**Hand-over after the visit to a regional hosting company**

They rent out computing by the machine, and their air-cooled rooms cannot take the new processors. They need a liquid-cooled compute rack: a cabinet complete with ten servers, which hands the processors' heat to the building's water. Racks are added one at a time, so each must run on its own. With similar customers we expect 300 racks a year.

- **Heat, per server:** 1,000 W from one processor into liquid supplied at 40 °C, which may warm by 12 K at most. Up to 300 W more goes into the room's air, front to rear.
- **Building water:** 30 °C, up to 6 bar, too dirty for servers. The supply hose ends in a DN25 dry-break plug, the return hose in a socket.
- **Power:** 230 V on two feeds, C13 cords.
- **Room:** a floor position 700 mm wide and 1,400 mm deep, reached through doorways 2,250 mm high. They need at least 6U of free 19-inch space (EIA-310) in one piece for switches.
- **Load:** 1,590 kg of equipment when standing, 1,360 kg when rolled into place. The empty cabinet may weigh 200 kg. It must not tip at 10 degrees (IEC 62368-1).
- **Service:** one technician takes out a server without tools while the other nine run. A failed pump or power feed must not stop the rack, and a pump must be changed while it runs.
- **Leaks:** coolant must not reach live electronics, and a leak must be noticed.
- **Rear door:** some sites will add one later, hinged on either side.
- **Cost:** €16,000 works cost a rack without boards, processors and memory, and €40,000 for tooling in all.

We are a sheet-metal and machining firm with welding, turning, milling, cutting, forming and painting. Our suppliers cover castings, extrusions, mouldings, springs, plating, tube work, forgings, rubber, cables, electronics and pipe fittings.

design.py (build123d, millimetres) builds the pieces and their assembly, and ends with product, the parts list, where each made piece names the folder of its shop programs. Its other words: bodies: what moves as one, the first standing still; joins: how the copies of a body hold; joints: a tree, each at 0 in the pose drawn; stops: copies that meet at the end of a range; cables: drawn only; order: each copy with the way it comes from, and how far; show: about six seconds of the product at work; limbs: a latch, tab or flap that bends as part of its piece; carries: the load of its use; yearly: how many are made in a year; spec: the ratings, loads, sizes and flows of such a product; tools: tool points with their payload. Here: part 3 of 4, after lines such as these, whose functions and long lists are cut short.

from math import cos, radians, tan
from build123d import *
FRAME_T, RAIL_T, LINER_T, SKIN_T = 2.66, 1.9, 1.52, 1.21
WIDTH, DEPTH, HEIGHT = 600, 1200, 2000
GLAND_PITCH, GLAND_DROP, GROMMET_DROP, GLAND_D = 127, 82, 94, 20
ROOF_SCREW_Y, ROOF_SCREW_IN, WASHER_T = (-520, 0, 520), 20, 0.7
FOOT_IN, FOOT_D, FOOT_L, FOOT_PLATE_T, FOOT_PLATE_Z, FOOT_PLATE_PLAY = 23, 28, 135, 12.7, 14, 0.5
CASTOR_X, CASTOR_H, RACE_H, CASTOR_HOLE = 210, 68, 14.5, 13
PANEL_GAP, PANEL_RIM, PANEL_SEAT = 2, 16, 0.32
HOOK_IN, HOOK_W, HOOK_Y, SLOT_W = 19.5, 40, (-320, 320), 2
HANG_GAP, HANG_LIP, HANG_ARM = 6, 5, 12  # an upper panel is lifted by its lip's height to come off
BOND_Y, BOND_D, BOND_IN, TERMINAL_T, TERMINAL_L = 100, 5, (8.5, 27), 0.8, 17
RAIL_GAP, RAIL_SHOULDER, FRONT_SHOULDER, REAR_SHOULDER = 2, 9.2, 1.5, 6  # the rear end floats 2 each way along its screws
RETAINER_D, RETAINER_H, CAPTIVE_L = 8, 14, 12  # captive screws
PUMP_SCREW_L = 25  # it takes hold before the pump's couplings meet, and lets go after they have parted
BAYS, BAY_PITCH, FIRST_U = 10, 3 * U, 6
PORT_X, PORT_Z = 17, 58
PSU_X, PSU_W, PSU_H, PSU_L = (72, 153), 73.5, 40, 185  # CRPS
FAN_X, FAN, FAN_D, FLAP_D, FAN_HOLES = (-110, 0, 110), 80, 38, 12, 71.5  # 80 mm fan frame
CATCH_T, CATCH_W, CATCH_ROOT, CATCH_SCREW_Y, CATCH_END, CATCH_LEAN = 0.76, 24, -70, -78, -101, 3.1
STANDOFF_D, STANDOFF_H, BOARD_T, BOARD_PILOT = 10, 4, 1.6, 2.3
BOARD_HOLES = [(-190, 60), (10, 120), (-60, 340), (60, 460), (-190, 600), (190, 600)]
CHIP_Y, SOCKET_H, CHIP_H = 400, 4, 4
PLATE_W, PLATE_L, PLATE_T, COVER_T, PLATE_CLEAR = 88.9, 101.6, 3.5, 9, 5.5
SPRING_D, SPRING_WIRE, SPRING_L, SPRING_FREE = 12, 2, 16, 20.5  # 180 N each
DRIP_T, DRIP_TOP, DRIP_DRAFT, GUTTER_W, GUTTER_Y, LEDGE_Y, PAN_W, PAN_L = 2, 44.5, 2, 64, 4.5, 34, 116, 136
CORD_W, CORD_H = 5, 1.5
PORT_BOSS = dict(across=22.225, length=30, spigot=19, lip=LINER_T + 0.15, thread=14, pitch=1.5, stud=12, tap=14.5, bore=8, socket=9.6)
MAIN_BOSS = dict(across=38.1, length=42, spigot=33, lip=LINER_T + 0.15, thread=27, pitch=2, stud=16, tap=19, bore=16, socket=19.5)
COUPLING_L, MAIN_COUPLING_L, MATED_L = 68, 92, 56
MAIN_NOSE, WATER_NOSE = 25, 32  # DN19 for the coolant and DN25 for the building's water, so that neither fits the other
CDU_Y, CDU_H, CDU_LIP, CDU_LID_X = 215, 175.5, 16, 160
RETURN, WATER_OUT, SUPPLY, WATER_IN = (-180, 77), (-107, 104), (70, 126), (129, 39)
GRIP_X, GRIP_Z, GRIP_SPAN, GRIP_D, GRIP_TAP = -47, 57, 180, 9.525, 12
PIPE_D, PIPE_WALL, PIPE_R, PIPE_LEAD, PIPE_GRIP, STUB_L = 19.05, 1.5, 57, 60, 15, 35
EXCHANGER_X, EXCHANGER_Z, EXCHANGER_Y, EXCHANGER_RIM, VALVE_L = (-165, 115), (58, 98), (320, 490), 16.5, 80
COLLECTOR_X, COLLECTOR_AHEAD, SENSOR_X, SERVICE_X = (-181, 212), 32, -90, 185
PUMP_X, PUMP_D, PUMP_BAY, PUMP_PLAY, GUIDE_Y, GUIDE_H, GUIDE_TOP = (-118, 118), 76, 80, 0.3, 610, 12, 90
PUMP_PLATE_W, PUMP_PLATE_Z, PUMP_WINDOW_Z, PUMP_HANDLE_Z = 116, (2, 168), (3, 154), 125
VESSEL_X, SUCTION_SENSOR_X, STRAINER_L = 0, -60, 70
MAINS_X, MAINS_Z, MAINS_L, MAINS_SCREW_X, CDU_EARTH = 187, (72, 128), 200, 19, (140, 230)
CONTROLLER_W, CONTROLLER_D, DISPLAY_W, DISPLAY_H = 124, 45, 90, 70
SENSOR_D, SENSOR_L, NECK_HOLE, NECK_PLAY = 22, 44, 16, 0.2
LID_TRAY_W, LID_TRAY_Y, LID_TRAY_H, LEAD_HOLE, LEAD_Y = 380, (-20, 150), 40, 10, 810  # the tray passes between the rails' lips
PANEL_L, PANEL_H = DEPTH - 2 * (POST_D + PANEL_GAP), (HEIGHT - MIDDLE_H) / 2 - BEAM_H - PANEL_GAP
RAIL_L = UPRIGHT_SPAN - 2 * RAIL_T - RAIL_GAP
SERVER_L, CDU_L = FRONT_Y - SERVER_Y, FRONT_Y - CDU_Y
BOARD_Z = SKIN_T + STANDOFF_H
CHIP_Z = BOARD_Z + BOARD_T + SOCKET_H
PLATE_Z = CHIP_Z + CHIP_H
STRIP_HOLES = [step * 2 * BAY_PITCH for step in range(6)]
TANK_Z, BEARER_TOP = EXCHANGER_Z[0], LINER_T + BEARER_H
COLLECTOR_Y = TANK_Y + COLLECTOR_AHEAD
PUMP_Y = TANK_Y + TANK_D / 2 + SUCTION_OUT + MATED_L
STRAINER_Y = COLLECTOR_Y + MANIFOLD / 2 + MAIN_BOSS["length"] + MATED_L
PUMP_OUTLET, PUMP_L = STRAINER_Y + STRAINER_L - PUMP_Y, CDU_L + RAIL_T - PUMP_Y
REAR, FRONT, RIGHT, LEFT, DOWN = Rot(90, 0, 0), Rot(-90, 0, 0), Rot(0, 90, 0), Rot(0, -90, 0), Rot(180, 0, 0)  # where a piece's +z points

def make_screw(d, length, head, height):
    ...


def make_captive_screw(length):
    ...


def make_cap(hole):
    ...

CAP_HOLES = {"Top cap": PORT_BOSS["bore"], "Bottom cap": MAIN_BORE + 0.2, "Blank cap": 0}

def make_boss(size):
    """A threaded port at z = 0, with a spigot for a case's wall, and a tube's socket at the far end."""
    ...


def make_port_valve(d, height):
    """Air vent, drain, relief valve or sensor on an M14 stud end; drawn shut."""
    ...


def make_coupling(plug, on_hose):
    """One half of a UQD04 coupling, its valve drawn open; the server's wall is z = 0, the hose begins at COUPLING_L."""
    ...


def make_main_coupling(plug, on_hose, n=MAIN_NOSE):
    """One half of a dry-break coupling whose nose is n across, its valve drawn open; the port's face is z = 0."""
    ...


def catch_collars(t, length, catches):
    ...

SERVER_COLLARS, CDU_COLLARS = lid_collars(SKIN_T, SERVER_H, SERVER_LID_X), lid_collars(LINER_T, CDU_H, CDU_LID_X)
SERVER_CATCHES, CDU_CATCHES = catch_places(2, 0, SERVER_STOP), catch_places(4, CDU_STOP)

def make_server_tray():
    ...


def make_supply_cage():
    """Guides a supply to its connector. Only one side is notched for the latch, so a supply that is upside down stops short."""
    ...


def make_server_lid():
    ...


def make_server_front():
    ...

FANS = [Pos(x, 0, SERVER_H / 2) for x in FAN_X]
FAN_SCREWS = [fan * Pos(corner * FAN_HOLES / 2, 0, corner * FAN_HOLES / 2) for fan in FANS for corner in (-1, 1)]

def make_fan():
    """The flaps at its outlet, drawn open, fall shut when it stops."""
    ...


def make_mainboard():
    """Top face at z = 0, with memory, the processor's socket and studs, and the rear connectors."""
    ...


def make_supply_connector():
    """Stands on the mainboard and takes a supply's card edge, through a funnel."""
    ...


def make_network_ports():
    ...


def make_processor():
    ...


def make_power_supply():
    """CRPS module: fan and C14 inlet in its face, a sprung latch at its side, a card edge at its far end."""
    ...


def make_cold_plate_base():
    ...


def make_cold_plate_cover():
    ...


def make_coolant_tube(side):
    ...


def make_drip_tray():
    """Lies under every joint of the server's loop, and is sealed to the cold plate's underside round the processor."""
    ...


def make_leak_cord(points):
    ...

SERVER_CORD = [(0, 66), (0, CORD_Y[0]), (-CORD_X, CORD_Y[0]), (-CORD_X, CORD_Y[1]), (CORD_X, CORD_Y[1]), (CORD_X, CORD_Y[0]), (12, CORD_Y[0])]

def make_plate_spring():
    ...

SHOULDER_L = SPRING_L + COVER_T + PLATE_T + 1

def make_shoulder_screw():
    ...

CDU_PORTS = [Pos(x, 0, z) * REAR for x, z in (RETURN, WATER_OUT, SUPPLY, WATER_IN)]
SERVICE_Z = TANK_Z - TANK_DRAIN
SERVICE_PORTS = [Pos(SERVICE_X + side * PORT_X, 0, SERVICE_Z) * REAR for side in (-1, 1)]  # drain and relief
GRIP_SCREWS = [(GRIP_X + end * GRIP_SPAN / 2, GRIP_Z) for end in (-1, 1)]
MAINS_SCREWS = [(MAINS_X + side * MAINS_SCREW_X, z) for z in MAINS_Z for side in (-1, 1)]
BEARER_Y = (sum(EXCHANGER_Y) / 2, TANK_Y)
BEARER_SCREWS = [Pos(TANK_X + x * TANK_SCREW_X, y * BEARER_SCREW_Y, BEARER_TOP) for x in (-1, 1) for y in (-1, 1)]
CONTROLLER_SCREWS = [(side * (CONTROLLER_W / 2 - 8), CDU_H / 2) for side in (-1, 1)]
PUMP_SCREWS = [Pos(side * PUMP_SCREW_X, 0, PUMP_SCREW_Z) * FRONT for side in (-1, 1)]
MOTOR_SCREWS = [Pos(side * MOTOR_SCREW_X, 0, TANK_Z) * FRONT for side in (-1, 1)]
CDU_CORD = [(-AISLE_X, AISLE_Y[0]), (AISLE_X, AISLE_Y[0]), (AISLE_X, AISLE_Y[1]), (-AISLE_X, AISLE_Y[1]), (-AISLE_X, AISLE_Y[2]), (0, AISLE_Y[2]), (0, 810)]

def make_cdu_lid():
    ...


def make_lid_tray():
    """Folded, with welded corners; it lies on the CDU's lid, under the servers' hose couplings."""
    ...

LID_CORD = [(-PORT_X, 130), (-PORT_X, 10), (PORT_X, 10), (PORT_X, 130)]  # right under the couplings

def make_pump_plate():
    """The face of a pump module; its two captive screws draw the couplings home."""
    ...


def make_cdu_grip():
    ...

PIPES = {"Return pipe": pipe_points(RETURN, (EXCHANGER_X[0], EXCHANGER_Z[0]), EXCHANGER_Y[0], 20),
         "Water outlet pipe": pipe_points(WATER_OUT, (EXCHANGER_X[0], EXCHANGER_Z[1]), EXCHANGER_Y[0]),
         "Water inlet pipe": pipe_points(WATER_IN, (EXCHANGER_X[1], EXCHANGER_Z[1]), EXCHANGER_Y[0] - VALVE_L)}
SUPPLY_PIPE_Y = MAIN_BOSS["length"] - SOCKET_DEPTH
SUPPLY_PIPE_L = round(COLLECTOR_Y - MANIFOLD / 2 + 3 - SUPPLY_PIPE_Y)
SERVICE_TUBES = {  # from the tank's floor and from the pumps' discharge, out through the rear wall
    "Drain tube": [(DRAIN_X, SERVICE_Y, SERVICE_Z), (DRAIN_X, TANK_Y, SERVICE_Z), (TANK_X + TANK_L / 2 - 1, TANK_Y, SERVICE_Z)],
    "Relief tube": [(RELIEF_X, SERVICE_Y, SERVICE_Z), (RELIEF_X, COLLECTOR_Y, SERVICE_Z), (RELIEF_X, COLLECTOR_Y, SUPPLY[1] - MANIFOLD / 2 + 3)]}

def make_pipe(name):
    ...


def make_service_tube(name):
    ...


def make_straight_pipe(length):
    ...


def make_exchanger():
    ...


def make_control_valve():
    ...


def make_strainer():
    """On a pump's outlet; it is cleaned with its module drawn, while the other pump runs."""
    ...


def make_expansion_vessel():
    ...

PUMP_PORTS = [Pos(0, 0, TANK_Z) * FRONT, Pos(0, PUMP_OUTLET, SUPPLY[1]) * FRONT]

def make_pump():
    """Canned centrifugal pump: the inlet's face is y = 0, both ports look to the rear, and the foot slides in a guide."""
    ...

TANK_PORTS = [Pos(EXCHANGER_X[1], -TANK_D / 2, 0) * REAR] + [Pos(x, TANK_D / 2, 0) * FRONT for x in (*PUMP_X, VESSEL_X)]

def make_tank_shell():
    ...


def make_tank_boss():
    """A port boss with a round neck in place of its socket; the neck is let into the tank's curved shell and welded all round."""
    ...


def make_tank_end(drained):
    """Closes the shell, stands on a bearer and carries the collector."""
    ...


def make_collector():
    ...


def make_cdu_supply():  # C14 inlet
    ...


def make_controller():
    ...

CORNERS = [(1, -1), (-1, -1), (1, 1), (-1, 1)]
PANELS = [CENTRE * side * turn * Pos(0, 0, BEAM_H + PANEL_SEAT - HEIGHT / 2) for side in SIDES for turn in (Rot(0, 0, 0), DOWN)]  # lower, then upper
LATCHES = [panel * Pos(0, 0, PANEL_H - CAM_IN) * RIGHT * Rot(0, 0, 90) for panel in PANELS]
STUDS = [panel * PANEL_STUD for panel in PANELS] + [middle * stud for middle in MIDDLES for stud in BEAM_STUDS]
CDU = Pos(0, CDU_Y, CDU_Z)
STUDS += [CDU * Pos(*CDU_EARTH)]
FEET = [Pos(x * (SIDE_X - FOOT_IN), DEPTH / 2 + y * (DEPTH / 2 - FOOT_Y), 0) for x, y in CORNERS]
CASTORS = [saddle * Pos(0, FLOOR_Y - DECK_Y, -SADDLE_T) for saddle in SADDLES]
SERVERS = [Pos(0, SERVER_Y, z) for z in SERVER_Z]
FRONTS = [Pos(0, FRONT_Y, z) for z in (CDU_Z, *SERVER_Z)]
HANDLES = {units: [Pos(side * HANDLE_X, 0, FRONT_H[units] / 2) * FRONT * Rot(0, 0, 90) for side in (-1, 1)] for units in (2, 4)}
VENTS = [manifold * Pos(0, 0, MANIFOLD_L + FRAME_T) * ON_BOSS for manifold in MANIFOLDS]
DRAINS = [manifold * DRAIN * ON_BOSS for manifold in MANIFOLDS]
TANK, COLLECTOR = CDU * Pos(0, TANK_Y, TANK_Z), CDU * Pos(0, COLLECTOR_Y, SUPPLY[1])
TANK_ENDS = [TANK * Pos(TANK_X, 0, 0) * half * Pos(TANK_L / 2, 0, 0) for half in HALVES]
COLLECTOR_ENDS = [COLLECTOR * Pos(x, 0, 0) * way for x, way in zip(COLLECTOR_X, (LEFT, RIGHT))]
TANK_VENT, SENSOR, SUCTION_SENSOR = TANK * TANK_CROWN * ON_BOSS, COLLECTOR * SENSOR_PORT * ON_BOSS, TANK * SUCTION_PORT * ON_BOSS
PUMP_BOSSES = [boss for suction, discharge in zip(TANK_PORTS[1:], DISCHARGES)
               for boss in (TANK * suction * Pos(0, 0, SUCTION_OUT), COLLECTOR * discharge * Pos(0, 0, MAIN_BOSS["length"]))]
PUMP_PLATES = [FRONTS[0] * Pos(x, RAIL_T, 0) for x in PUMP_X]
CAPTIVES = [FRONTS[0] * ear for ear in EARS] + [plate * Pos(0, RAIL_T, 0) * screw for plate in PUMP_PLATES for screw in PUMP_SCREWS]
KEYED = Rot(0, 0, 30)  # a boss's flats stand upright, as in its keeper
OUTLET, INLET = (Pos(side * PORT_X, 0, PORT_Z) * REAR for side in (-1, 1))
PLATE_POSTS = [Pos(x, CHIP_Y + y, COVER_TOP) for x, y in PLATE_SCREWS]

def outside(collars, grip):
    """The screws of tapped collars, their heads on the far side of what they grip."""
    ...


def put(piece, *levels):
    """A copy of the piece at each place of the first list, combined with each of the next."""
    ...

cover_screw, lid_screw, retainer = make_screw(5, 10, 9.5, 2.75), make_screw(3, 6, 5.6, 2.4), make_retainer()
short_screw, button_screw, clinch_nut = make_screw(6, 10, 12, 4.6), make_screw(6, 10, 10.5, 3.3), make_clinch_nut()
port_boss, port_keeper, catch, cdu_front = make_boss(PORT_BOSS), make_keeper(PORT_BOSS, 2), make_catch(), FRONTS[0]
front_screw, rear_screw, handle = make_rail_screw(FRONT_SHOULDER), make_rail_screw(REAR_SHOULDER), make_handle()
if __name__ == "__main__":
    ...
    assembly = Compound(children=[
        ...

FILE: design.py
        CDU * Pos(SERVICE_X, LINER_T, SERVICE_Z) * FRONT * port_keeper,  # Service keeper-1
        CDU * make_cdu_lid(),  # CDU lid-1
        CDU * Pos(0, 0, CDU_H) * make_lid_tray(),  # Lid tray-1
        CDU * Pos(0, 0, CDU_H + SKIN_T) * make_leak_cord(LID_CORD),  # Lid cord-1
        CDU * Pos(GRIP_X, 0, GRIP_Z) * REAR * make_cdu_grip(),  # CDU grip-1
        *put(make_boss(MAIN_BOSS), [CDU * port for port in CDU_PORTS] + PUMP_BOSSES, KEYED),  # Main boss
        CDU * CDU_PORTS[0] * make_main_coupling(False, False),  # Return socket-1
        CDU * CDU_PORTS[1] * make_main_coupling(True, False, WATER_NOSE),  # Water plug-1
        CDU * CDU_PORTS[2] * make_main_coupling(True, False),  # Main plug-1
        CDU * CDU_PORTS[3] * make_main_coupling(False, False, WATER_NOSE),  # Water socket-1
        CDU * make_pipe("Return pipe"),  # Return pipe-1
        CDU * make_pipe("Water outlet pipe"),  # Water outlet pipe-1
        CDU * make_pipe("Water inlet pipe"),  # Water inlet pipe-1
        CDU * Pos(SUPPLY[0], SUPPLY_PIPE_Y, SUPPLY[1]) * FRONT * make_straight_pipe(SUPPLY_PIPE_L),  # Supply pipe-1
        CDU * make_service_tube("Drain tube"),  # Drain tube-1

        CDU * make_service_tube("Relief tube"),  # Relief tube-1

        CDU * SERVICE_PORTS[0] * make_port_valve(16, 24),  # Drain valve-1
        CDU * SERVICE_PORTS[1] * make_port_valve(20, 30),  # Relief valve-1
        CDU * Pos(EXCHANGER_X[1], EXCHANGER_Y[0] - VALVE_L, EXCHANGER_Z[1]) * FRONT * make_control_valve(),  # Control valve-1
        CDU * make_exchanger(),  # Heat exchanger-1
        TANK * make_tank_shell(),  # Tank shell-1
        *put(make_tank_boss(), [TANK_VENT, SUCTION_SENSOR]),  # Tank boss
        TANK_ENDS[0] * make_tank_end(True),  # Drain end-1
        TANK_ENDS[1] * make_tank_end(False),  # Tank end-1
        *put(make_straight_pipe(STUB_L), TANK, TANK_PORTS, Pos(0, 0, 2 * PIPE_GRIP - STUB_L)),  # Pipe stub
        TANK * TANK_PORTS[3] * Pos(0, 0, PIPE_GRIP) * make_expansion_vessel(),  # Expansion vessel-1
        COLLECTOR * make_collector(),  # Collector-1

        *put(make_cap(CAP_HOLES["Blank cap"]), COLLECTOR_ENDS),  # Blank cap
        *put(make_port_valve(SENSOR_D, SENSOR_L), [SENSOR, SUCTION_SENSOR]),  # Sensor
        *put(make_main_coupling(False, False), PUMP_BOSSES),  # Pump socket
        *put(make_main_coupling(True, False), PUMP_BOSSES, Pos(0, 0, MATED_L) * DOWN),  # Pump plug
        *put(make_pump(), CDU, [Pos(x, PUMP_Y, 0) for x in PUMP_X]),  # Pump
        *put(make_strainer(), CDU, [Pos(x, STRAINER_Y, SUPPLY[1]) * FRONT for x in PUMP_X]),  # Strainer
        *put(make_pump_plate(), PUMP_PLATES),  # Pump plate
        *put(handle, PUMP_PLATES, Pos(0, 0, PUMP_HANDLE_Z) * FRONT * Rot(0, 0, 90)),  # CDU handle
        *put(clinch_nut, cdu_front, [Pos(x, 0, 0) for x in PUMP_X], PUMP_SCREWS, DOWN),  # Pump nut
        *put(retainer, CAPTIVES[:2]),  # Screw retainer
        *put(retainer, CAPTIVES[2:]),  # Pump screw retainer
        *put(make_captive_screw(CAPTIVE_L), CAPTIVES[:2]),  # CDU ear screw
        *put(make_captive_screw(PUMP_SCREW_L), CAPTIVES[2:]),  # Pump screw
        *put(make_cdu_supply(), CDU, [Pos(MAINS_X, LINER_T, z) for z in MAINS_Z]),  # CDU supply
        cdu_front * Pos(0, 0, CDU_H / 2) * make_controller(),  # Controller-1
        CDU * Pos(0, 0, LINER_T) * make_leak_cord(CDU_CORD),  # CDU leak cord-1
        *put(button_screw, CDU, [Pos(0, y, FRAME_T) for y in BEARER_Y], BEARER_SCREWS),  # CDU floor screw
        *put(cover_screw, CDU, [Pos(x, LINER_T, z) * FRONT for x, z in GRIP_SCREWS] + [Pos(x, 0, z) * REAR for x, z in MAINS_SCREWS]),  # CDU wall screw
        *put(cover_screw, cdu_front, [Pos(x, RAIL_T, z) * FRONT for x, z in CONTROLLER_SCREWS]),  # CDU wall screw
        *put(cover_screw, PUMP_PLATES, Pos(0, RAIL_T, 0), MOTOR_SCREWS),  # Motor screw

        *put(make_server_tray(), SERVERS),  # Server tray
        *put(make_server_front(), FRONTS[1:]),  # Server front
        *put(make_server_lid(), SERVERS),  # Server lid
        *put(handle, FRONTS[1:], HANDLES[2]),  # Handle
        *put(make_supply_cage(), SERVERS, [Pos(x, 0, 0) for x in PSU_X]),  # Supply cage
        *put(port_keeper, SERVERS, Pos(0, SKIN_T, PORT_Z) * FRONT),  # Port keeper
        *put(lid_screw, SERVERS, outside(SERVER_COLLARS, 2 * SKIN_T)),  # Lid screw
        *put(lid_screw, CDU, outside(CDU_COLLARS, LINER_T + SKIN_T)),  # Lid screw
        *put(catch, FRONTS[1:], SERVER_CATCHES),  # Catch
        *put(catch, cdu_front, CDU_CATCHES),  # Catch
        *put(lid_screw, SERVERS, outside(catch_collars(SKIN_T, SERVER_L, SERVER_CATCHES), SKIN_T + CATCH_T)),  # Catch screw
        *put(lid_screw, CDU, outside(catch_collars(LINER_T, CDU_L, CDU_CATCHES), LINER_T + CATCH_T)),  # Catch screw
        *put(make_fan(), FRONTS[1:], FANS, REAR),  # Fan
        *put(make_screw(4.8, 13, 9.1, 4), FRONTS[1:], FAN_SCREWS, Pos(0, RAIL_T, 0) * FRONT),  # Fan screw
        *put(make_mainboard(), SERVERS, Pos(0, 0, BOARD_Z + BOARD_T)),  # Mainboard
        *put(make_network_ports(), SERVERS, Pos(-48, 3, 23)),  # Network ports
        *put(make_supply_connector(), SERVERS, [Pos(x, PSU_L, BOARD_Z + BOARD_T) for x in PSU_X]),  # Supply connector
        *put(make_screw(2.9, 6.5, 5.5, 2.4), SERVERS, [Pos(x, y, BOARD_Z + BOARD_T) for x, y in BOARD_HOLES]),  # Board screw
        *put(make_processor(), SERVERS, Pos(0, CHIP_Y, CHIP_Z)),  # Processor
        *put(make_power_supply(), SERVERS, [Pos(x, 0, BOARD_Z) for x in PSU_X]),  # Power supply
        *put(make_cold_plate_base(), SERVERS, Pos(0, CHIP_Y, PLATE_Z)),  # Cold plate base
        *put(make_cold_plate_cover(), SERVERS, Pos(0, CHIP_Y, PLATE_Z + PLATE_T)),  # Cold plate cover
        *put(make_coolant_tube(-1), SERVERS),  # Outlet tube
        *put(make_coolant_tube(1), SERVERS),  # Inlet tube
        *put(port_boss, SERVERS, [OUTLET, INLET], KEYED),  # Port boss
        *put(port_boss, [*VENTS, *DRAINS, *[CDU * port for port in SERVICE_PORTS], SENSOR], KEYED),  # Port boss
        *put(make_drip_tray(), SERVERS),  # Drip tray
        *put(make_leak_cord(SERVER_CORD), SERVERS, Pos(0, 0, PLATE_Z)),  # Leak cord
        *put(make_plate_spring(), SERVERS, PLATE_POSTS),  # Plate spring
        *put(make_shoulder_screw(), SERVERS, PLATE_POSTS, Pos(0, 0, SPRING_L)),  # Shoulder screw
        *put(make_coupling(False, False), SERVERS, OUTLET),  # Server socket
        *put(make_coupling(True, False), SERVERS, INLET),  # Server plug
    ])


# The product
X, Y, Z, MINUS_X, MINUS_Y, MINUS_Z = [1, 0, 0], [0, 1, 0], [0, 0, 1], [-1, 0, 0], [0, -1, 0], [0, 0, -1]
BLACK, ZINC, STAINLESS = "#1b1b1c paint", "zinc steel", "stainless steel"
MADE = {
    ("mild steel S235", BLACK): ["Deck", "Base beam", "Castor saddle", "Foot plate", "Rear post", "Front post", "Groove liner", "Sealing rib", "Middle beam",
                                 "Top beam", "Panel stop", "Panel hanger", "Rear sill", "Front sill", "Rear header", "Front header", "Roof brace", "Gusset",
                                 "Upright", "Manifold carrier", "Front foot plate", "Tilt stop"],
    ("steel DC01", BLACK): ["Side panel", "Upper panel", "Roof"],
    ("aluminium 6061-T6", BLACK): ["Hinge bar", "Right hinge block", "Left hinge block"],
    ("galvanised steel DX51D", ZINC): ["Floor plate", "Rail", "CDU rail", "Server lid", "CDU lid"],
    ("steel DC01", ZINC): ["Server tray", "Server front", "Supply cage"],
    ("mild steel S235", ZINC): ["Handle", "Port keeper"],
    ("steel DC01", "#77787a paint"): ["CDU tray", "CDU front", "Bearer", "Pump guide", "Pump plate"],
    ("mild steel S235", "#77787a paint"): ["CDU handle", "Main keeper", "Service keeper"],
    ("stainless steel 304", STAINLESS): ["Manifold tube", "Top cap", "Bottom cap", "Blank cap", "Manifold strip", "Branch barb", "Main barb", "Port boss",
                                         "Main boss", "CDU grip", *PIPES, *SERVICE_TUBES, "Supply pipe", "Pipe stub", "Tank shell", "Tank end", "Drain end", "Collector",
                                         "Tank boss", "Lid tray"],
    ("stainless spring steel 301", STAINLESS): ["Catch"],
    ("copper", "copper"): ["Cold plate base", "Cold plate cover", "Outlet tube", "Inlet tube"],
    ("spring steel", "blackened steel"): ["Plate spring"],
    ("PC-ABS V0", "black plastic"): ["Drip tray"],
}


def thread(d, pitch, start, end, male=True, at=Location()):
    return {"male": male, "d": d, "pitch": pitch, "from": tuple((at * Pos(0, 0, start)).position), "to": tuple((at * Pos(0, 0, end)).position)}


def bought(name, finish, material, *threads, **more):
    return {"bought": name, "finish": finish, "material": material, "threads": list(threads), **more}


def wetted(name, *threads):
    return bought(name + ", EPDM seals", STAINLESS, "stainless steel 316", *threads)


M14, M27 = thread(14, 1.5, 0, -PORT_BOSS["stud"]), thread(27, 2, 0, -MAIN_BOSS["stud"])
CASTOR = "twin-wheel swivel castor 50 mm 550 kg, M12 centre thread"
LATCH, CAPTIVE = "snap-in quarter-turn cam latch with detent", "press-in captive thumb screw M6"
LONG_CAPTIVE = f"{CAPTIVE} x {PUMP_SCREW_L}"
MAINBOARD = "server mainboard 12 V with memory and six RJ45 ports, 200 W"
BOUGHT = {
    "Manifold screw": {"bought": "ISO7045 M6x10"},
    # The teeth of the rails' front screws and of the roof's washers cut through the powder, and bond rails and roof to the earthed frame
    "Rail screw": bought("square-hole rack screw M6, shoulder 9.2 x 1.5, toothed under the head", ZINC, "steel", thread(6, 1, -FRONT_SHOULDER, -FRONT_SHOULDER - 7)),
    "Rear rail screw": bought("square-hole rack screw M6, shoulder 9.2 x 6", ZINC, "steel", thread(6, 1, -REAR_SHOULDER, -REAR_SHOULDER - 7)),
    "Roof washer": bought("toothed washer DIN 6798 A 6.4", ZINC, "steel"),
    **{name: {"bought": "ISO7380 M6x10", "finish": ZINC} for name in ("Floor screw", "Roof screw", "CDU floor screw")},
    **{name: {"bought": "CLINCH M6"} for name in ("Floor nut", "Roof nut", "Manifold nut", "Pump nut")},
    "CDU ear screw": bought(CAPTIVE, ZINC, "steel", thread(6, 1, 0, -CAPTIVE_L)),
    "Screw retainer": bought(CAPTIVE, ZINC, "steel"),
    "Pump screw": bought(LONG_CAPTIVE, ZINC, "steel", thread(6, 1, 0, -PUMP_SCREW_L)),
    "Pump screw retainer": bought(LONG_CAPTIVE, ZINC, "steel"),
    # The CDU's screws and the castor bolts go in with thread locker
    **{name: {"bought": "ISO7380 M5x10", "finish": ZINC} for name in ("CDU wall screw", "Motor screw")},
    "Bonding stud": {"bought": "STUD M5x12"}, "Bonding nut": {"bought": "ISO7040 M5"},
    "Ring terminal": bought("ring terminal M5 for 2.5 mm2, tinned", "nickel", "copper"),  # protective earth: bare, and never live
    "Lid screw": {"bought": "ISO7045 M3x6"}, "Catch screw": {"bought": "ISO7045 M3x6"},
    "Hinge screw": {"bought": "ISO4762 M5x40"}, "Fan screw": {"bought": "TAPPING 4.8x13"},
    "Board screw": {"bought": "TAPPING 2.9x6.5"}, "Castor bolt": {"bought": "ISO4017 M12x20", "finish": "blackened steel"},
    "Earth stud": {"bought": "STUD M6x16"}, "Earth nut": {"bought": "ISO4032 M6"},
    "Levelling foot": bought("levelling foot M12 x 125, 1000 kg, with a hexagon in its stud's top", ZINC, "steel", thread(12, 1.75, 11, FOOT_L)),
    "Castor race": bought(CASTOR, ZINC, "steel", thread(12, 1.75, 0, -RACE_H, False)),
    "Castor wheel": bought(CASTOR, "black plastic", "PA6"),
    "Latch housing": bought(LATCH, "black plastic", "PA6"),
    "Latch cam": bought(LATCH, "dark grey paint", "zinc"),
    "Cable gland": bought("cable gland M20 x 1.5", "chrome", "brass", thread(GLAND_D, 1.5, 0, -9)),
    "Gland nut": bought("gland lock nut M20 x 1.5", "chrome", "brass", thread(GLAND_D, 1.5, 0, 4, False)),
    "Grommet": bought("blind grommet 20", "black rubber", "rubber EPDM"),
    "Air vent": wetted("automatic air vent M14 x 1.5, 10 bar", M14),
    "Drain valve": wetted("drain and fill valve M14 x 1.5", M14),
    "Manifold drain": wetted("angle drain and fill valve M14 x 1.5 with swivel nozzle", M14),
    # Filled to 0.7 bar, the tank reaches 1.5 bar when hot and the pumps' discharge 3.2 against shut couplings
    "Relief valve": wetted("relief valve 3.5 bar M14 x 1.5 with hose nozzle", M14),
    # One on the collector and one on the tank: the controller holds the difference of their pressures by the pump's speed
    "Sensor": wetted("temperature and pressure transmitter 24 V 1 W, M14 x 1.5", M14),
    "Strainer": wetted("strainer 50 um DN20 Cv 6, M27 x 2", thread(27, 2, 0, MAIN_BOSS["tap"], False), thread(27, 2, STRAINER_L, STRAINER_L + MAIN_BOSS["stud"])),
    "Expansion vessel": bought("expansion vessel 0.5 l, 10 bar, EPDM diaphragm charged to 0.5 bar, with press socket", STAINLESS, "stainless steel 316", grams=550),
    # A wet cord makes its mainboard cut the server's power, or the controller stop the pumps
    "Leak cord": bought("flat self-adhesive leak sensing cord 0.75 m", "#e0a010 plastic", "PVC"),
    "CDU leak cord": bought("flat self-adhesive leak sensing cord 1.7 m", "#e0a010 plastic", "PVC"),
    "Lid cord": bought("flat self-adhesive leak sensing cord 0.3 m", "#e0a010 plastic", "PVC"),
    "Red hose": bought("braided EPDM hose 8 x 13, bend radius 50, burst 40 bar", "#b3122a rubber", "rubber EPDM"),
    "Blue hose": bought("braided EPDM hose 8 x 13, bend radius 50, burst 40 bar, blue", "#1739b8 rubber", "rubber EPDM"),
    "Red main hose": bought("wire-helix EPDM hose 19 x 27, bend radius 36, burst 20 bar", "#b3122a rubber", "rubber EPDM"),
    "Blue main hose": bought("wire-helix EPDM hose 19 x 27, bend radius 36, burst 20 bar, blue", "#1739b8 rubber", "rubber EPDM"),
    "Hose clamp": bought("stepless ear clamp 14", "blackened steel", "stainless steel 304"),
    "Main clamp": bought("stepless ear clamp 28", STAINLESS, "stainless steel 304"),
    "Hose plug": wetted("quick coupling UQD04 plug Cv 0.8, crimp tail"),
    "Hose socket": wetted("quick coupling UQD04 socket Cv 0.8, crimp tail"),
    "Server plug": wetted("quick coupling UQD04 plug Cv 0.8, M14 stud end", M14),
    "Server socket": wetted("quick coupling UQD04 socket Cv 0.8, M14 stud end", M14),
    "Main plug": wetted("dry-break coupling DN19 plug Cv 7, M27 stud end", M27),
    "Main socket": wetted("dry-break coupling DN19 socket Cv 7, crimp tail"),
    "Return plug": wetted("dry-break coupling DN19 plug Cv 7, crimp tail"),
    "Return socket": wetted("dry-break coupling DN19 socket Cv 7, M27 stud end", M27),
    "Water plug": wetted("dry-break coupling DN25 plug Cv 10, M27 stud end", M27),
    "Water socket": wetted("dry-break coupling DN25 socket Cv 10, M27 stud end", M27),
    "Pump plug": wetted("blind-mate dry-break coupling DN19 plug Cv 7, M27 stud end", M27),
    "Pump socket": wetted("blind-mate dry-break coupling DN19 socket Cv 7, float 1, M27 stud end", M27),
    "Heat exchanger": bought("brazed plate heat exchanger 40 kW, 30 bar, with feet", STAINLESS, "stainless steel 316", grams=9500),
    "Control valve": bought("two-way control valve DN15 with actuator 24 V 5 W", STAINLESS, "stainless steel 316", grams=900),
    "Pump": bought("canned pump 24 V 150 W, 30 l/min at 1.5 bar, with check valve", "black paint", "stainless steel 316",
                   *[thread(27, 2, 0, MAIN_BOSS["stud"] + 1, False, port) for port in PUMP_PORTS],
                   *[thread(5, 0.8, 0, -12, False, Pos(0, PUMP_L) * screw) for screw in MOTOR_SCREWS], grams=2600),
    "CDU supply": bought("enclosed power supply 230 V to 24 V 400 W, for redundant use, with fused C14 inlet for a locking cord", ZINC, "steel",
                         *[thread(5, 0.8, 0, 12, False, Pos(side * MAINS_SCREW_X, 0) * FRONT) for side in (-1, 1)], grams=900),
    "Controller": bought("pump and valve controller 24 V 8 W with touch display", "black plastic", "PC-ABS V0",
                         *[thread(5, 0.8, 0, 12, False, Pos(x, 0, 0) * REAR) for x, z in CONTROLLER_SCREWS], grams=450),

    "Fan": bought("fan 80 x 38 12 V 12 W 80 CFM 300 Pa with backflow flaps", "black plastic", "PBT-GF30 V0", grams=210),
    "Mainboard": bought(MAINBOARD, "black plastic", "FR4",
                        *[thread(4, 0.7, 0, SOCKET_H + CHIP_H - 1, False, Pos(post.position.X, post.position.Y)) for post in PLATE_POSTS], grams=1900),
    "Network ports": bought(MAINBOARD, STAINLESS, "steel", grams=40),
    "Supply connector": bought("CRPS card-edge connector with 2 x 25 gold-plated contacts", "black plastic", "phosphor bronze", grams=15),
    "Processor": bought("processor module 1000 W", "nickel", "copper", grams=120),  # thermal grease lies between it and its cold plate
    "Power supply": bought("CRPS power supply 230 V to 12 V 1600 W, 96% efficient, with its own fan and C14 inlet", "blackened steel", "steel", grams=950),
    "Shoulder screw": bought("shoulder screw M4, shoulder 5.2", ZINC, "steel", thread(4, 0.7, -SHOULDER_L, -SHOULDER_L - 6)),
}


def of(name, unit=0, each=1):
    """The copies of a piece in one unit, where each unit has so many."""
    return [f"{name}-{unit * each + n + 1}" for n in range(each)]


def one(name, index=0):
    return f"{name}-{index + 1}"


def joined(how, hub, *others):
    return [[hub, other, how] for other in others]


def step(copies, way, travel):
    return {"put": [copies] if isinstance(copies, str) else copies, "from": way, "travel": travel}


def moved(copies, *path):
    return {"put": [copies] if isinstance(copies, str) else copies, "path": [list(move) for move in path]}


def group(name, first, *steps):
    return {"group": name, "steps": [{"put": [first]}, *steps]}


def copies_in(*groups):
    return [copy for built in groups for part in built["steps"] for copy in part["put"] if not copy.startswith("@")]


def facing(place):
    return [round(value) for value in Plane(place).z_dir]


def clinched(sheet):
    return group(sheet, sheet, *[step(copies, way, 15) for copies, way in CLINCHED[sheet]])


PANEL_COPIES = ["Side panel-1", "Upper panel-1", "Side panel-2", "Upper panel-2"]

CLINCHED = {  # the nuts and studs that are pressed into a piece while it is still loose, and the side they come from
    **{one("Deck", n): [(of("Floor nut", n, 2), MINUS_Z)] for n in (0, 1)},
    "Roof brace-1": [(["Earth stud-1"], Y)],
    **{one("Top beam", n): [(of("Roof nut", n, len(ROOF_SCREW_Y)), MINUS_Z)] for n in (0, 1)},
    **{one("Middle beam", n): [(of("Bonding stud", 4 + 2 * n), MINUS_Z), (of("Bonding stud", 5 + 2 * n), Z)] for n in (0, 1)},
    **{one("Manifold carrier", 1 - n): [(of("Manifold nut", n, len(STRIP_HOLES)), (MINUS_X, X)[n])] for n in (0, 1)},
    **{panel: [(of("Bonding stud", n), (Z, MINUS_Z)[n % 2])] for n, panel in enumerate(PANEL_COPIES)},
    "CDU tray-1": [(["Bonding stud-9"], MINUS_Z)],
    "CDU front-1": [(of("Pump nut", each=4), MINUS_Y)],
}
POSTS = of("Rear post", each=2) + of("Front post", each=2)
POST_PLATES = of("Foot plate", each=2) + of("Front foot plate", each=2)


def frame_joins():  # MIG welds
    joins = []
    for n in (0, 1):
        joins += joined("weld", one("Deck", n), *of("Base beam", each=2), *of("Castor saddle", n, 2))
        joins += joined("weld", one("Base beam", n), *of("Tilt stop", n, 2))
        joins += joined("weld", one("Middle beam", n), *of("Panel stop", n, 2)) + joined("weld", one("Top beam", n), *of("Panel hanger", n, 2))
    for n, (x, y) in enumerate(CORNERS):
        beams, deck = [one(name, x < 0) for name in ("Base beam", "Middle beam", "Top beam")], one("Deck", y > 0)
        joins += joined("weld", POSTS[n], one("Groove liner", n), *beams, *[one(("Rear ", "Front ")[y > 0] + name) for name in ("sill", "header")])
        joins += joined("weld", POST_PLATES[n], POSTS[n], beams[0], deck) + joined("weld", one("Upright", n), *beams, deck)
        joins += [join for gusset, beam in zip(of("Gusset", n, 3), beams) for join in joined("weld", gusset, beam, one("Upright", n))]
        if y < 0:
            joins += joined("weld", one("Manifold carrier", n), *beams) + joined("weld", one("Sealing rib", n), POSTS[n])
            joins += joined("weld", "Roof brace-1", beams[2])
    joins += [[one("Latch housing", n), panel, "snap"] for n, panel in enumerate(PANEL_COPIES)]
    joins += [[sheet, copy, "press"] for sheet, sets in CLINCHED.items() for copies, way in sets for copy in copies]
    return joins + joined("snap", "Rear header-1", *of("Grommet", each=2))


def frame_order():
    posts = [group(f"post {n}", POSTS[n], step(one("Groove liner", n), [0, -y, 0], 60), *[step(one("Sealing rib", n), MINUS_Y, 40)] * (y < 0))
             for n, (x, y) in enumerate(CORNERS)]
    order = [{"put": ["@Deck-1"]}, step("Base beam-1", X, 60), step("Base beam-2", MINUS_X, 60), step("@Deck-2", Y, 450),
             *[moved(of("Tilt stop", n, 2), (-60 * side, 0, 0), (0, 0, -100)) for n, side in enumerate((1, -1))],
             step(of("Castor saddle", each=4), MINUS_Z, 70), step(POST_PLATES[:2], MINUS_Y, 100), step(POST_PLATES[2:], Y, 100),
             *posts, step(["@post 0", "@post 1"], MINUS_Y, 60),
             step(["@Middle beam-1", "@Middle beam-2", "@Top beam-1"], Y, 60), step("@Roof brace-1", MINUS_X, 60), step("@Top beam-2", Y, 900),
             step(["@post 2", "@post 3"], Y, 60)]
    for n, side in enumerate((1, -1)):
        order.append(moved(of("Panel stop", n, 2) + of("Panel hanger", n, 2), (-100 * side, 0, 0), (0, -DEPTH, 0)))
        order.append(moved(of("Gusset", n, 3) + of("Gusset", n + 2, 3), (-100 * side, 0, 0), (0, 0, HEIGHT)))
        order.append(moved([one("Upright", n), one("Upright", n + 2), one("@Manifold carrier", n)], (-100 * side, 0, 0), (0, 0, HEIGHT)))
    order += [step(["Rear sill-1", "Rear header-1"], MINUS_Y, 160), step(["Front sill-1", "Front header-1"], Y, 160)]
    hinges = [*of("Right hinge block", each=2), *of("Left hinge block", each=2)]
    for n in range(len(CASTORS)):
        order.append(step([one("Castor race", n), one("Castor wheel", n)], MINUS_Z, 90))
    return order + [step(of("Castor bolt", each=4), Z, 20), step(of("Levelling foot", each=4), MINUS_Z, FOOT_L + 10),
                    step(of("Floor plate", each=2), Z, 20), step(of("Floor screw", each=4), Z, 20),
                    step(of("Hinge bar", each=4), MINUS_Y, 60), step(hinges, MINUS_Y, 40), step(of("Hinge screw", each=8), Y, 50),
                    step(of("Cable gland", each=3), MINUS_Y, 40), step(of("Gland nut", each=3), Y, 20), step(of("Grommet", each=2), MINUS_Y, 20),
                    step("Earth nut-1", MINUS_Y, 20)]


def rail_order():
    rails = of("Rail", each=2 * BAYS) + of("CDU rail", each=2)
    return [step(rails[::2], MINUS_X, 60), step(rails[1::2], X, 60),
            step(of("Rail screw", each=2 * len(rails)), Y, 20), step(of("Rear rail screw", each=2 * len(rails)), MINUS_Y, 20)]


VALVE_BOSSES = [one("Port boss", 2 * BAYS + n) for n in range(7)]
MAIN_ENDS = ["Return plug-1", "Main socket-1"]


def manifold_joins(n):  # TIG welds
    top, bottom, colour = one("Top cap", n), one("Bottom cap", n), ("Red", "Blue")[n]
    joins = joined("weld", one("Manifold tube", n), top, bottom, one("Manifold strip", n), VALVE_BOSSES[n + 2], *of("Branch barb", n, BAYS))
    joins += joined("weld", top, VALVE_BOSSES[n]) + joined("weld", bottom, one("Main barb", n))
    joins += joined("crimp", f"{colour} main hose-1", one("Main barb", n), one("Main clamp", n), MAIN_ENDS[n])
    for bay in range(BAYS):
        ends = one("Branch barb", n * BAYS + bay), one("Hose clamp", n * BAYS + bay), one(("Hose plug", "Hose socket")[n], bay)
        joins += joined("crimp", one(f"{colour} hose", bay), *ends)
    return joins


def from_the_rear(n):
    return ((100, -100)[n], 0, 0), (0, -300, 0)


def manifold_order(n):
    inward, outward = (X, MINUS_X)[::1 - 2 * n]
    return [group(f"manifold {n}", one("Manifold tube", n), step(one("Top cap", n), Z, 20), step(one("Bottom cap", n), MINUS_Z, 20),
                  step(of("Branch barb", n, BAYS), inward, 20), step(one("Main barb", n), MINUS_Z, 20), step(VALVE_BOSSES[n], Z, 20),
                  step(VALVE_BOSSES[n + 2], facing(DRAINS[n]), 20), step(one("Manifold strip", n), outward, 20),
                  step(one("Air vent", n), Z, 20), step(one("Manifold drain", n), facing(DRAINS[n]), 20)),
            moved(f"@manifold {n}", *from_the_rear(n)), moved(of("Manifold screw", n, len(STRIP_HOLES)), *from_the_rear(n))]


def hose_order(n):
    inward, colour = (X, MINUS_X)[n], ("Red", "Blue")[n]
    return [step(of("Hose clamp", n, BAYS), inward, 30), step(of(f"{colour} hose", each=BAYS), inward, 19),
            step(of(("Hose plug", "Hose socket")[n], each=BAYS), Y, 20),
            moved(one("Main clamp", n), (0, 0, -40), *from_the_rear(n)), step(f"{colour} main hose-1", MINUS_Z, 31), step(MAIN_ENDS[n], Y, 30)]


PORT_PIPES = ["Return pipe-1", "Water outlet pipe-1", "Supply pipe-1", "Water inlet pipe-1"]
STUBS, MAIN_BOSSES = of("Pipe stub", each=4), of("Main boss", each=8)
DRAIN_BOSS, RELIEF_BOSS, SENSOR_BOSS = VALVE_BOSSES[4:]
VENT_BOSS, SUCTION_BOSS = of("Tank boss", each=2)
IN_TRAY = [*of("Bearer", each=2), *of("Pump guide", each=2)], [*of("Main keeper", each=4), "Service keeper-1"]


def cdu_joins():  # TIG welds; three pipes are silver-brazed into the exchanger by torch, and the valve and the vessel pressed on, all on the bench
    joins = joined("weld", "CDU front-1", "CDU tray-1", *of("CDU handle", each=2), *of("Pump guide", each=2))
    joins += joined("weld", "CDU tray-1", *IN_TRAY[0], *IN_TRAY[1])
    joins += [[pipe, boss, "weld"] for pipe, boss in zip(PORT_PIPES + STUBS[1:3], MAIN_BOSSES[:4] + MAIN_BOSSES[4::2])]
    joins += joined("weld", "Tank shell-1", "Tank end-1", "Drain end-1", VENT_BOSS, SUCTION_BOSS, *STUBS)
    joins += joined("weld", "Collector-1", "Tank end-1", "Drain end-1", *of("Blank cap", each=2), "Supply pipe-1", SENSOR_BOSS, *MAIN_BOSSES[5::2])
    joins += joined("weld", "Drain tube-1", "Drain end-1", DRAIN_BOSS) + joined("weld", "Relief tube-1", "Collector-1", RELIEF_BOSS)
    joins += joined("solder", "Heat exchanger-1", *PORT_PIPES[:2], STUBS[0])
    joins += joined("crimp", "Control valve-1", "Heat exchanger-1", PORT_PIPES[3]) + joined("crimp", "Expansion vessel-1", STUBS[3])
    joins += joined("press", "CDU front-1", *of("Screw retainer", each=2))
    for n, plate in enumerate(of("Pump plate", each=2)):
        joins += joined("press", plate, *of("Pump screw retainer", n, 2)) + joined("weld", plate, one("CDU handle", n + 2))
    return joins + joined("glue", "CDU tray-1", "CDU leak cord-1") + joined("glue", "Lid tray-1", "CDU lid-1", "Lid cord-1")


def catches(leaves, screws):
    return step(leaves, MINUS_Y, 40), step(screws[::2], X, 10), step(screws[1::2], MINUS_X, 10)


def lid_on(copy, screws):
    return moved(copy, (0, -4, 0), (0, 0, 30)), step(screws, MINUS_Y, 10)


def pump_module(n):
    return group(f"pump {n + 1}", one("Pump plate", n), step(one("CDU handle", n + 2), Y, 20), step(of("Pump screw retainer", n, 2) + of("Pump screw", n, 2), Y, 30),
                 step(one("Pump", n), MINUS_Y, 20), step(of("Motor screw", n, 2), Y, 20), step(one("Strainer", n), MINUS_Y, 20), step(of("Pump plug", n, 2), MINUS_Y, 20))


def cdu_groups():
    """The pipework is joined and tested on the bench, and lowered into the case as one."""
    pipes = [group(f"pipe {n}", pipe, step(MAIN_BOSSES[n], MINUS_Y, 20)) for n, pipe in enumerate(PORT_PIPES)]
    collector = group("collector", "Collector-1", step("Blank cap-1", MINUS_X, 20), step("Blank cap-2", X, 20), step(MAIN_BOSSES[5::2], Y, 20),
                      step([SENSOR_BOSS, "@pipe 2"], MINUS_Y, 20), step("Relief tube-1", MINUS_Z, 20), step(RELIEF_BOSS, MINUS_Y, 20))
    tank = group("tank", "Tank shell-1", step(STUBS[0], MINUS_Y, 20), step([SUCTION_BOSS, *STUBS[1:]], Y, 20), step(MAIN_BOSSES[4::2], Y, 20), step(VENT_BOSS, Z, 20),
                 step("Drain end-1", X, 20), step("Tank end-1", MINUS_X, 20), step("Drain tube-1", X, 20), step(DRAIN_BOSS, MINUS_Y, 20), step("@collector", Z, 150))
    circuit = group("circuit", "Heat exchanger-1", step(["@pipe 0", "@pipe 1"], MINUS_Y, 20), moved("@tank", (0, 20, 0), (0, 0, 150)),
                    step("Control valve-1", MINUS_Y, 20), step("@pipe 3", MINUS_Y, 20), step(["Expansion vessel-1", *of("Pump socket", each=4)], Y, 20),
                    step("Air vent-3", Z, 20), step("Sensor-1", MINUS_Y, 20), step("Sensor-2", Y, 20))
    cdu = group("cdu", "@CDU tray-1", step(IN_TRAY[0], Z, 200), step(IN_TRAY[1], Y, 20), step("@CDU front-1", Y, 20), step(of("CDU handle", each=2), Y, 20),
                step(of("Screw retainer", each=2) + of("CDU ear screw", each=2), Y, 20), step("CDU grip-1", MINUS_Y, 20), step(of("CDU wall screw", 0, 2), Y, 20),
                step(["CDU leak cord-1", "Ring terminal-9"], Z, 200), step("Bonding nut-9", Z, 20), moved("@circuit", (0, 6, 0), (0, 0, 200)),
                step(of("CDU floor screw", each=7), Z, 200), moved("CDU floor screw-8", (0, 0, 15), (0, 35, 0), (0, 0, 200)),
                step(["Return socket-1", "Water plug-1", "Main plug-1", "Water socket-1", "Drain valve-1", "Relief valve-1"], MINUS_Y, 20),
                moved(of("CDU supply", each=2), (0, 5, 0), (0, 0, 150)), step(of("CDU wall screw", 1, 2) + of("CDU wall screw", 2, 2), MINUS_Y, 20),
                moved("Controller-1", (0, -10, 0), (0, 0, 200)), step(of("CDU wall screw", 3, 2), Y, 20), step(["@pump 1", "@pump 2"], Y, PUMP_DRAW),
                *catches(of("Catch", 2 * BAYS, 2), of("Catch screw", 2 * BAYS, 2)), *lid_on("CDU lid-1", of("Lid screw", BAYS, 2)),
                step("Lid tray-1", Z, 60), step("Lid cord-1", Z, 60))
    return [*pipes, collector, tank, circuit, cdu]


PUMP_DRAW = round(CDU_L - STRAINER_Y + MATED_L)
SERVER_PIECES = {"Server tray": 1, "Server front": 1, "Server lid": 1, "Handle": 2, "Supply cage": 2, "Port keeper": 1, "Lid screw": 2, "Catch": 4,
                 "Catch screw": 4, "Fan": len(FANS), "Fan screw": len(FAN_SCREWS), "Mainboard": 1, "Network ports": 1, "Supply connector": 2,
                 "Board screw": len(BOARD_HOLES), "Processor": 1, "Power supply": 2, "Cold plate base": 1, "Cold plate cover": 1, "Outlet tube": 1,
                 "Inlet tube": 1, "Port boss": 2, "Drip tray": 1, "Leak cord": 1, "Plate spring": 4, "Shoulder screw": 4, "Server socket": 1, "Server plug": 1}


def server(bay):
    return {name: of(name, bay, each) for name, each in SERVER_PIECES.items()}


def server_joins(bay):
    s = server(bay)
    tubes = s["Outlet tube"] + s["Inlet tube"]
    return (joined("weld", *s["Server front"], *s["Server tray"], *s["Handle"]) + joined("snap", *s["Server tray"], *s["Power supply"])
            + joined("weld", *s["Server tray"], *s["Supply cage"], *s["Port keeper"]) + joined("solder", *s["Mainboard"], *s["Supply connector"])
            + joined("glue", *s["Drip tray"], *s["Cold plate base"], *s["Leak cord"])
            + joined("braze", *s["Cold plate cover"], *s["Cold plate base"], *tubes) + [[tube, boss, "braze"] for tube, boss in zip(tubes, s["Port boss"])])


def server_order(bay):
    s = server(bay)
    return [{"group": f"board {bay}", "steps": [{"put": s["Mainboard"] + s["Network ports"]}, step(s["Supply connector"], Z, 10)]},
            group(f"drip {bay}", *s["Drip tray"], step(s["Leak cord"], Z, 40)),
            group(f"cooler {bay}", *s["Cold plate base"], step(s["Cold plate cover"], Z, 20),
                  step(s["Outlet tube"] + s["Inlet tube"], Z, 20), step(s["Port boss"], MINUS_Y, 20), step(f"@drip {bay}", MINUS_Z, 40)),
            group(f"server {bay}", *s["Server tray"], step(s["Supply cage"], Z, 100), step(s["Port keeper"] + s["Server front"], Y, 20), step(s["Handle"], Y, 20),
                  *catches(s["Catch"], s["Catch screw"]), step(s["Fan"], Z, 100), step(s["Fan screw"], Y, 20), moved(f"@board {bay}", (0, 5, 0), (0, 0, 100)),
                  step(s["Board screw"] + s["Processor"], Z, 100),
                  moved(f"@cooler {bay}", (0, 4.2, 0), (0, 0, 100)), step(s["Plate spring"], Z, 80), step(s["Shoulder screw"], Z, 80),
                  step(s["Server socket"] + s["Server plug"], MINUS_Y, 20), *lid_on(s["Server lid"], s["Lid screw"]))]


def panel_order(n):
    """Hooked in at a slant, then swung shut and latched."""
    outward, upper = facing(LATCHES[n]), n % 2
    edge = PANELS[n] * (Pos(2 - HOOK_IN, 0, HANG_GAP + SKIN_T) if upper else Pos())
    swing = {"at": tuple(edge.position), "axis": tuple(Plane(PANELS[n]).y_dir), "angle": 3}
    latch = {"at": tuple(LATCHES[n].position), "axis": outward, "angle": 90}
    way_in = [[-150 * outward[0], 0, 0], [0, -DEPTH, 0]]
    return [{"put": ["@" + PANEL_COPIES[n]], "turn": swing, "path": [[0, 0, HANG_LIP + 0.2 if upper else 12], [60 * outward[0], 0, 0]]},
            step(one("Latch housing", n), outward, 30), {"put": [one("Latch cam", n)], "turn": latch, "path": way_in},
            *[moved(one(name, stud), Plane(STUDS[stud]).z_dir * 15, *way_in) for stud in (n, n + len(PANELS)) for name in ("Ring terminal", "Bonding nut")]]


def turning(name, body, on, place, **more):
    return {"name": name, "type": "hinge", "on": on, "moves": body, "at": tuple(place.position), "axis": facing(place), **more}


JOINTS = [turning(f"latch {n + 1}", f"cam {n + 1}", "cabinet", place, range=[0, 90], holds_by=[one("Latch cam", n), one("Latch housing", n)])
          for n, place in enumerate(LATCHES)]
JOINTS += [turning(f"swivel {n + 1}", f"castor {n + 1}", "cabinet", place) for n, place in enumerate(CASTORS)]  # the wheels also roll
JOINTS += [{**turning(f"level {n + 1}", f"foot {n + 1}", "cabinet", place), "type": "screw", "pitch": 1.75, "range": [-10 * 360, 10 * 360]}
           for n, place in enumerate(FEET)]  # wound up, they set the rack down on its castors
BODIES = {"cabinet": ["Deck-1"], **{f"{body} {n + 1}": of(name, n) for n in range(4)
                                    for body, name in (("cam", "Latch cam"), ("castor", "Castor wheel"), ("foot", "Levelling foot"))}}
ROOTS = [place * catch * Pos(0, CATCH_ROOT, 0) for places, pairs in ((FRONTS[1:], SERVER_CATCHES), (FRONTS[:1], CDU_CATCHES)) for place in places for catch in pairs]
CATCH_TURN, UNSCREWED = CATCH_LEAN - 0.1, [(length - 1) * 360 for length in (CAPTIVE_L, PUMP_SCREW_L)]
LIMBS = [{"name": f"catch {n + 1}", "of": one("Catch", n), "box": [[-1, CATCH_ROOT, -CATCH_W], [10, 30, CATCH_W]],
          "at": tuple(root.position), "axis": facing(root), "range": [0, CATCH_TURN]} for n, root in enumerate(ROOTS)]


def pressed(*pairs, turn=CATCH_TURN):
    """Each server has a pair of catches that holds it home and a pair that stops it; the last pair stops the CDU."""
    return {limb["name"]: turn for pair in pairs for limb in LIMBS[2 * pair:2 * pair + 2]}


def unscrewed(pair):
    return {f"unscrew {2 * pair + n}": UNSCREWED[pair > 0] for n in (1, 2)}


def drawer(name, body, on, place, travel, after, *holds_by):
    return {"name": name, "type": "slide", "on": on, "moves": body, "at": tuple(place.position), "axis": Y, "range": [0, travel],
            "comes_out": True, "after": after, "holds_by": holds_by}


for bay in range(BAYS):
    BODIES[f"server {bay + 1}"] = [copy for copies in server(bay).values() for copy in copies]
    JOINTS.append(drawer(f"draw {bay + 1}", f"server {bay + 1}", "cabinet", FRONTS[bay + 1], RAIL_L, pressed(2 * bay, 2 * bay + 1), one("Catch", 4 * bay), "Upright-3"))
THUMB_SCREWS = of("CDU ear screw", each=2) + of("Pump screw", each=4)
BODIES["cdu"] = [copy for copy in copies_in(clinched("CDU tray-1"), clinched("CDU front-1"), *cdu_groups()) if copy not in THUMB_SCREWS]
JOINTS.append(drawer("draw cdu", "cdu", "cabinet", FRONTS[0], RAIL_L, {**unscrewed(0), **pressed(2 * BAYS)}, "CDU ear screw-1", "CDU rail-2"))
for n, plate in enumerate(PUMP_PLATES):  # a pump is unplugged and drawn from the front while the other runs
    BODIES[f"pump {n + 1}"] = [copy for copy in copies_in(pump_module(n)) if copy not in THUMB_SCREWS]
    JOINTS.append(drawer(f"draw pump {n + 1}", f"pump {n + 1}", "cdu", plate, PUMP_DRAW, unscrewed(n + 1), one("Pump screw", 2 * n), one("Pump nut", 2 * n)))
for n, place in enumerate(CAPTIVES):
    BODIES[f"screw {n + 1}"] = [THUMB_SCREWS[n]]
    JOINTS.append({**turning(f"unscrew {n + 1}", f"screw {n + 1}", "cdu" if n > 1 else "cabinet", place),
                   "type": "screw", "pitch": 1, "range": [0, UNSCREWED[n > 1]], "comes_out": True})


def lead(d, body, place, *through, finish="black rubber"):
    return {"d": d, "finish": finish, "through": [[body, tuple((place * Pos(point)).position), tuple((place * Pos(*way)).position - place.position)]
                                                  for point, way in through]}


CONTROLLER_Y, EARTH_GREEN = CDU_L - CONTROLLER_D, "#2f6b2f rubber"
CABLES = [lead(3, f"server {bay + 1}", place, ((x, SERVER_L - FAN_D - FLAP_D, 6), MINUS_Y), ((x, 610, BOARD_Z + BOARD_T), MINUS_Z))
          for bay, place in enumerate(SERVERS) for x in FAN_X]
CABLES += [lead(2, f"server {bay + 1}", place, ((0, SERVER_CORD[0][1] + 3, PLATE_Z + CORD_H), Z), ((-30, 80, DRIP_TOP + 3), MINUS_X), ((-55, 80, BOARD_Z + BOARD_T), MINUS_Z))
           for bay, place in enumerate(SERVERS)]  # leak cords
CABLES += [lead(3.5, "cabinet", panel, ((-BOND_IN[0] - TERMINAL_L, BOND_Y, PANEL_H - SKIN_T - 2.4), MINUS_X), ((-52, BOND_Y + 70, PANEL_H - 25), Y),
                ((-BOND_IN[1] - TERMINAL_L, BOND_Y, PANEL_H + PANEL_GAP + FRAME_T + 2.4), X), finish=EARTH_GREEN) for panel in PANELS]  # bonding leads

for n, z in enumerate(MAINS_Z):  # either supply carries the CDU alone; each has an earth wire to the case
    x, end = MAINS_X - 12 * n, LINER_T + MAINS_L
    CABLES += [lead(6, "cdu", CDU, ((x, end, z + 15), Y), ((x, COLLECTOR_Y - 60, 160), Y), ((40 - 12 * n, 720, 160), Y), ((40 - 12 * n, CONTROLLER_Y, 120), Y)),
               lead(2.5, "cdu", CDU, ((x - 8, end, z - 15), Y), ((CDU_EARTH[0], CDU_EARTH[1] + 25, 35), MINUS_X),
                    ((CDU_EARTH[0] - TERMINAL_L, CDU_EARTH[1], LINER_T + 2.4), X), finish=EARTH_GREEN)]
CABLES += [lead(5, "cdu", CDU, ((40, EXCHANGER_Y[0] - 40, EXCHANGER_Z[1] + 17), Z), ((10, 420, 160), Y), ((10, 700, 160), Y), ((10, CONTROLLER_Y, 120), Y)),
           lead(5, "cdu", CDU, (tuple((CDU.inverse() * SENSOR * Pos(0, 0, SENSOR_L)).position), MINUS_Y), ((-55, 500, 160), Y), ((-55, 700, 160), Y), ((-40, CONTROLLER_Y, 120), Y)),
           lead(5, "cdu", CDU, (tuple((CDU.inverse() * SUCTION_SENSOR * Pos(0, 0, SENSOR_L)).position), Y), ((-50, CONTROLLER_Y, TANK_Z), Y)),
           lead(2, "cdu", CDU, ((0, CDU_CORD[-1][1] - 3, LINER_T + CORD_H), Z), ((0, CONTROLLER_Y, 60), Y))]
CABLES.append(lead(2, "cdu", CDU, ((-PORT_X, LID_CORD[0][1] - 3, CDU_H + SKIN_T + CORD_H), Z), ((-PORT_X, LID_TRAY_Y[1], CDU_H + LID_TRAY_H + 8), Y),
                   ((-PORT_X, 300, CDU_H + 8), Y), ((-PORT_X, LEAD_Y - 30, CDU_H + 8), Y), ((-PORT_X, LEAD_Y, CDU_H), MINUS_Z),
                   ((-PORT_X, CONTROLLER_Y, 125), Y)))  # from the lid's tray

for n, x in enumerate(PUMP_X):  # each pump's lead is plugged into the controller's face
    ends = (f"pump {n + 1}", (x, 2 * RAIL_T + 8, TANK_Z), Y), ("cdu", (x / 4, RAIL_T, 62), MINUS_Y)
    CABLES.append({"d": 6, "finish": "black rubber", "through": [[body, tuple((FRONTS[0] * Pos(point)).position), way] for body, point, way in ends]})


def inside(port, z):
    return tuple((port * Pos(0, 0, z)).position)


FLOWS = [{"of": "PG25", "bar": 3.5, "lpm": 1.5 * BAYS, "bore": 6, "in": inside(CDU * CDU_PORTS[2], 20), "out": inside(CDU * CDU_PORTS[0], 20)},
         {"of": "water", "bar": 6, "lpm": 1.5 * BAYS, "bore": 12, "in": inside(CDU * CDU_PORTS[3], 25), "out": inside(CDU * CDU_PORTS[1], 25)}]
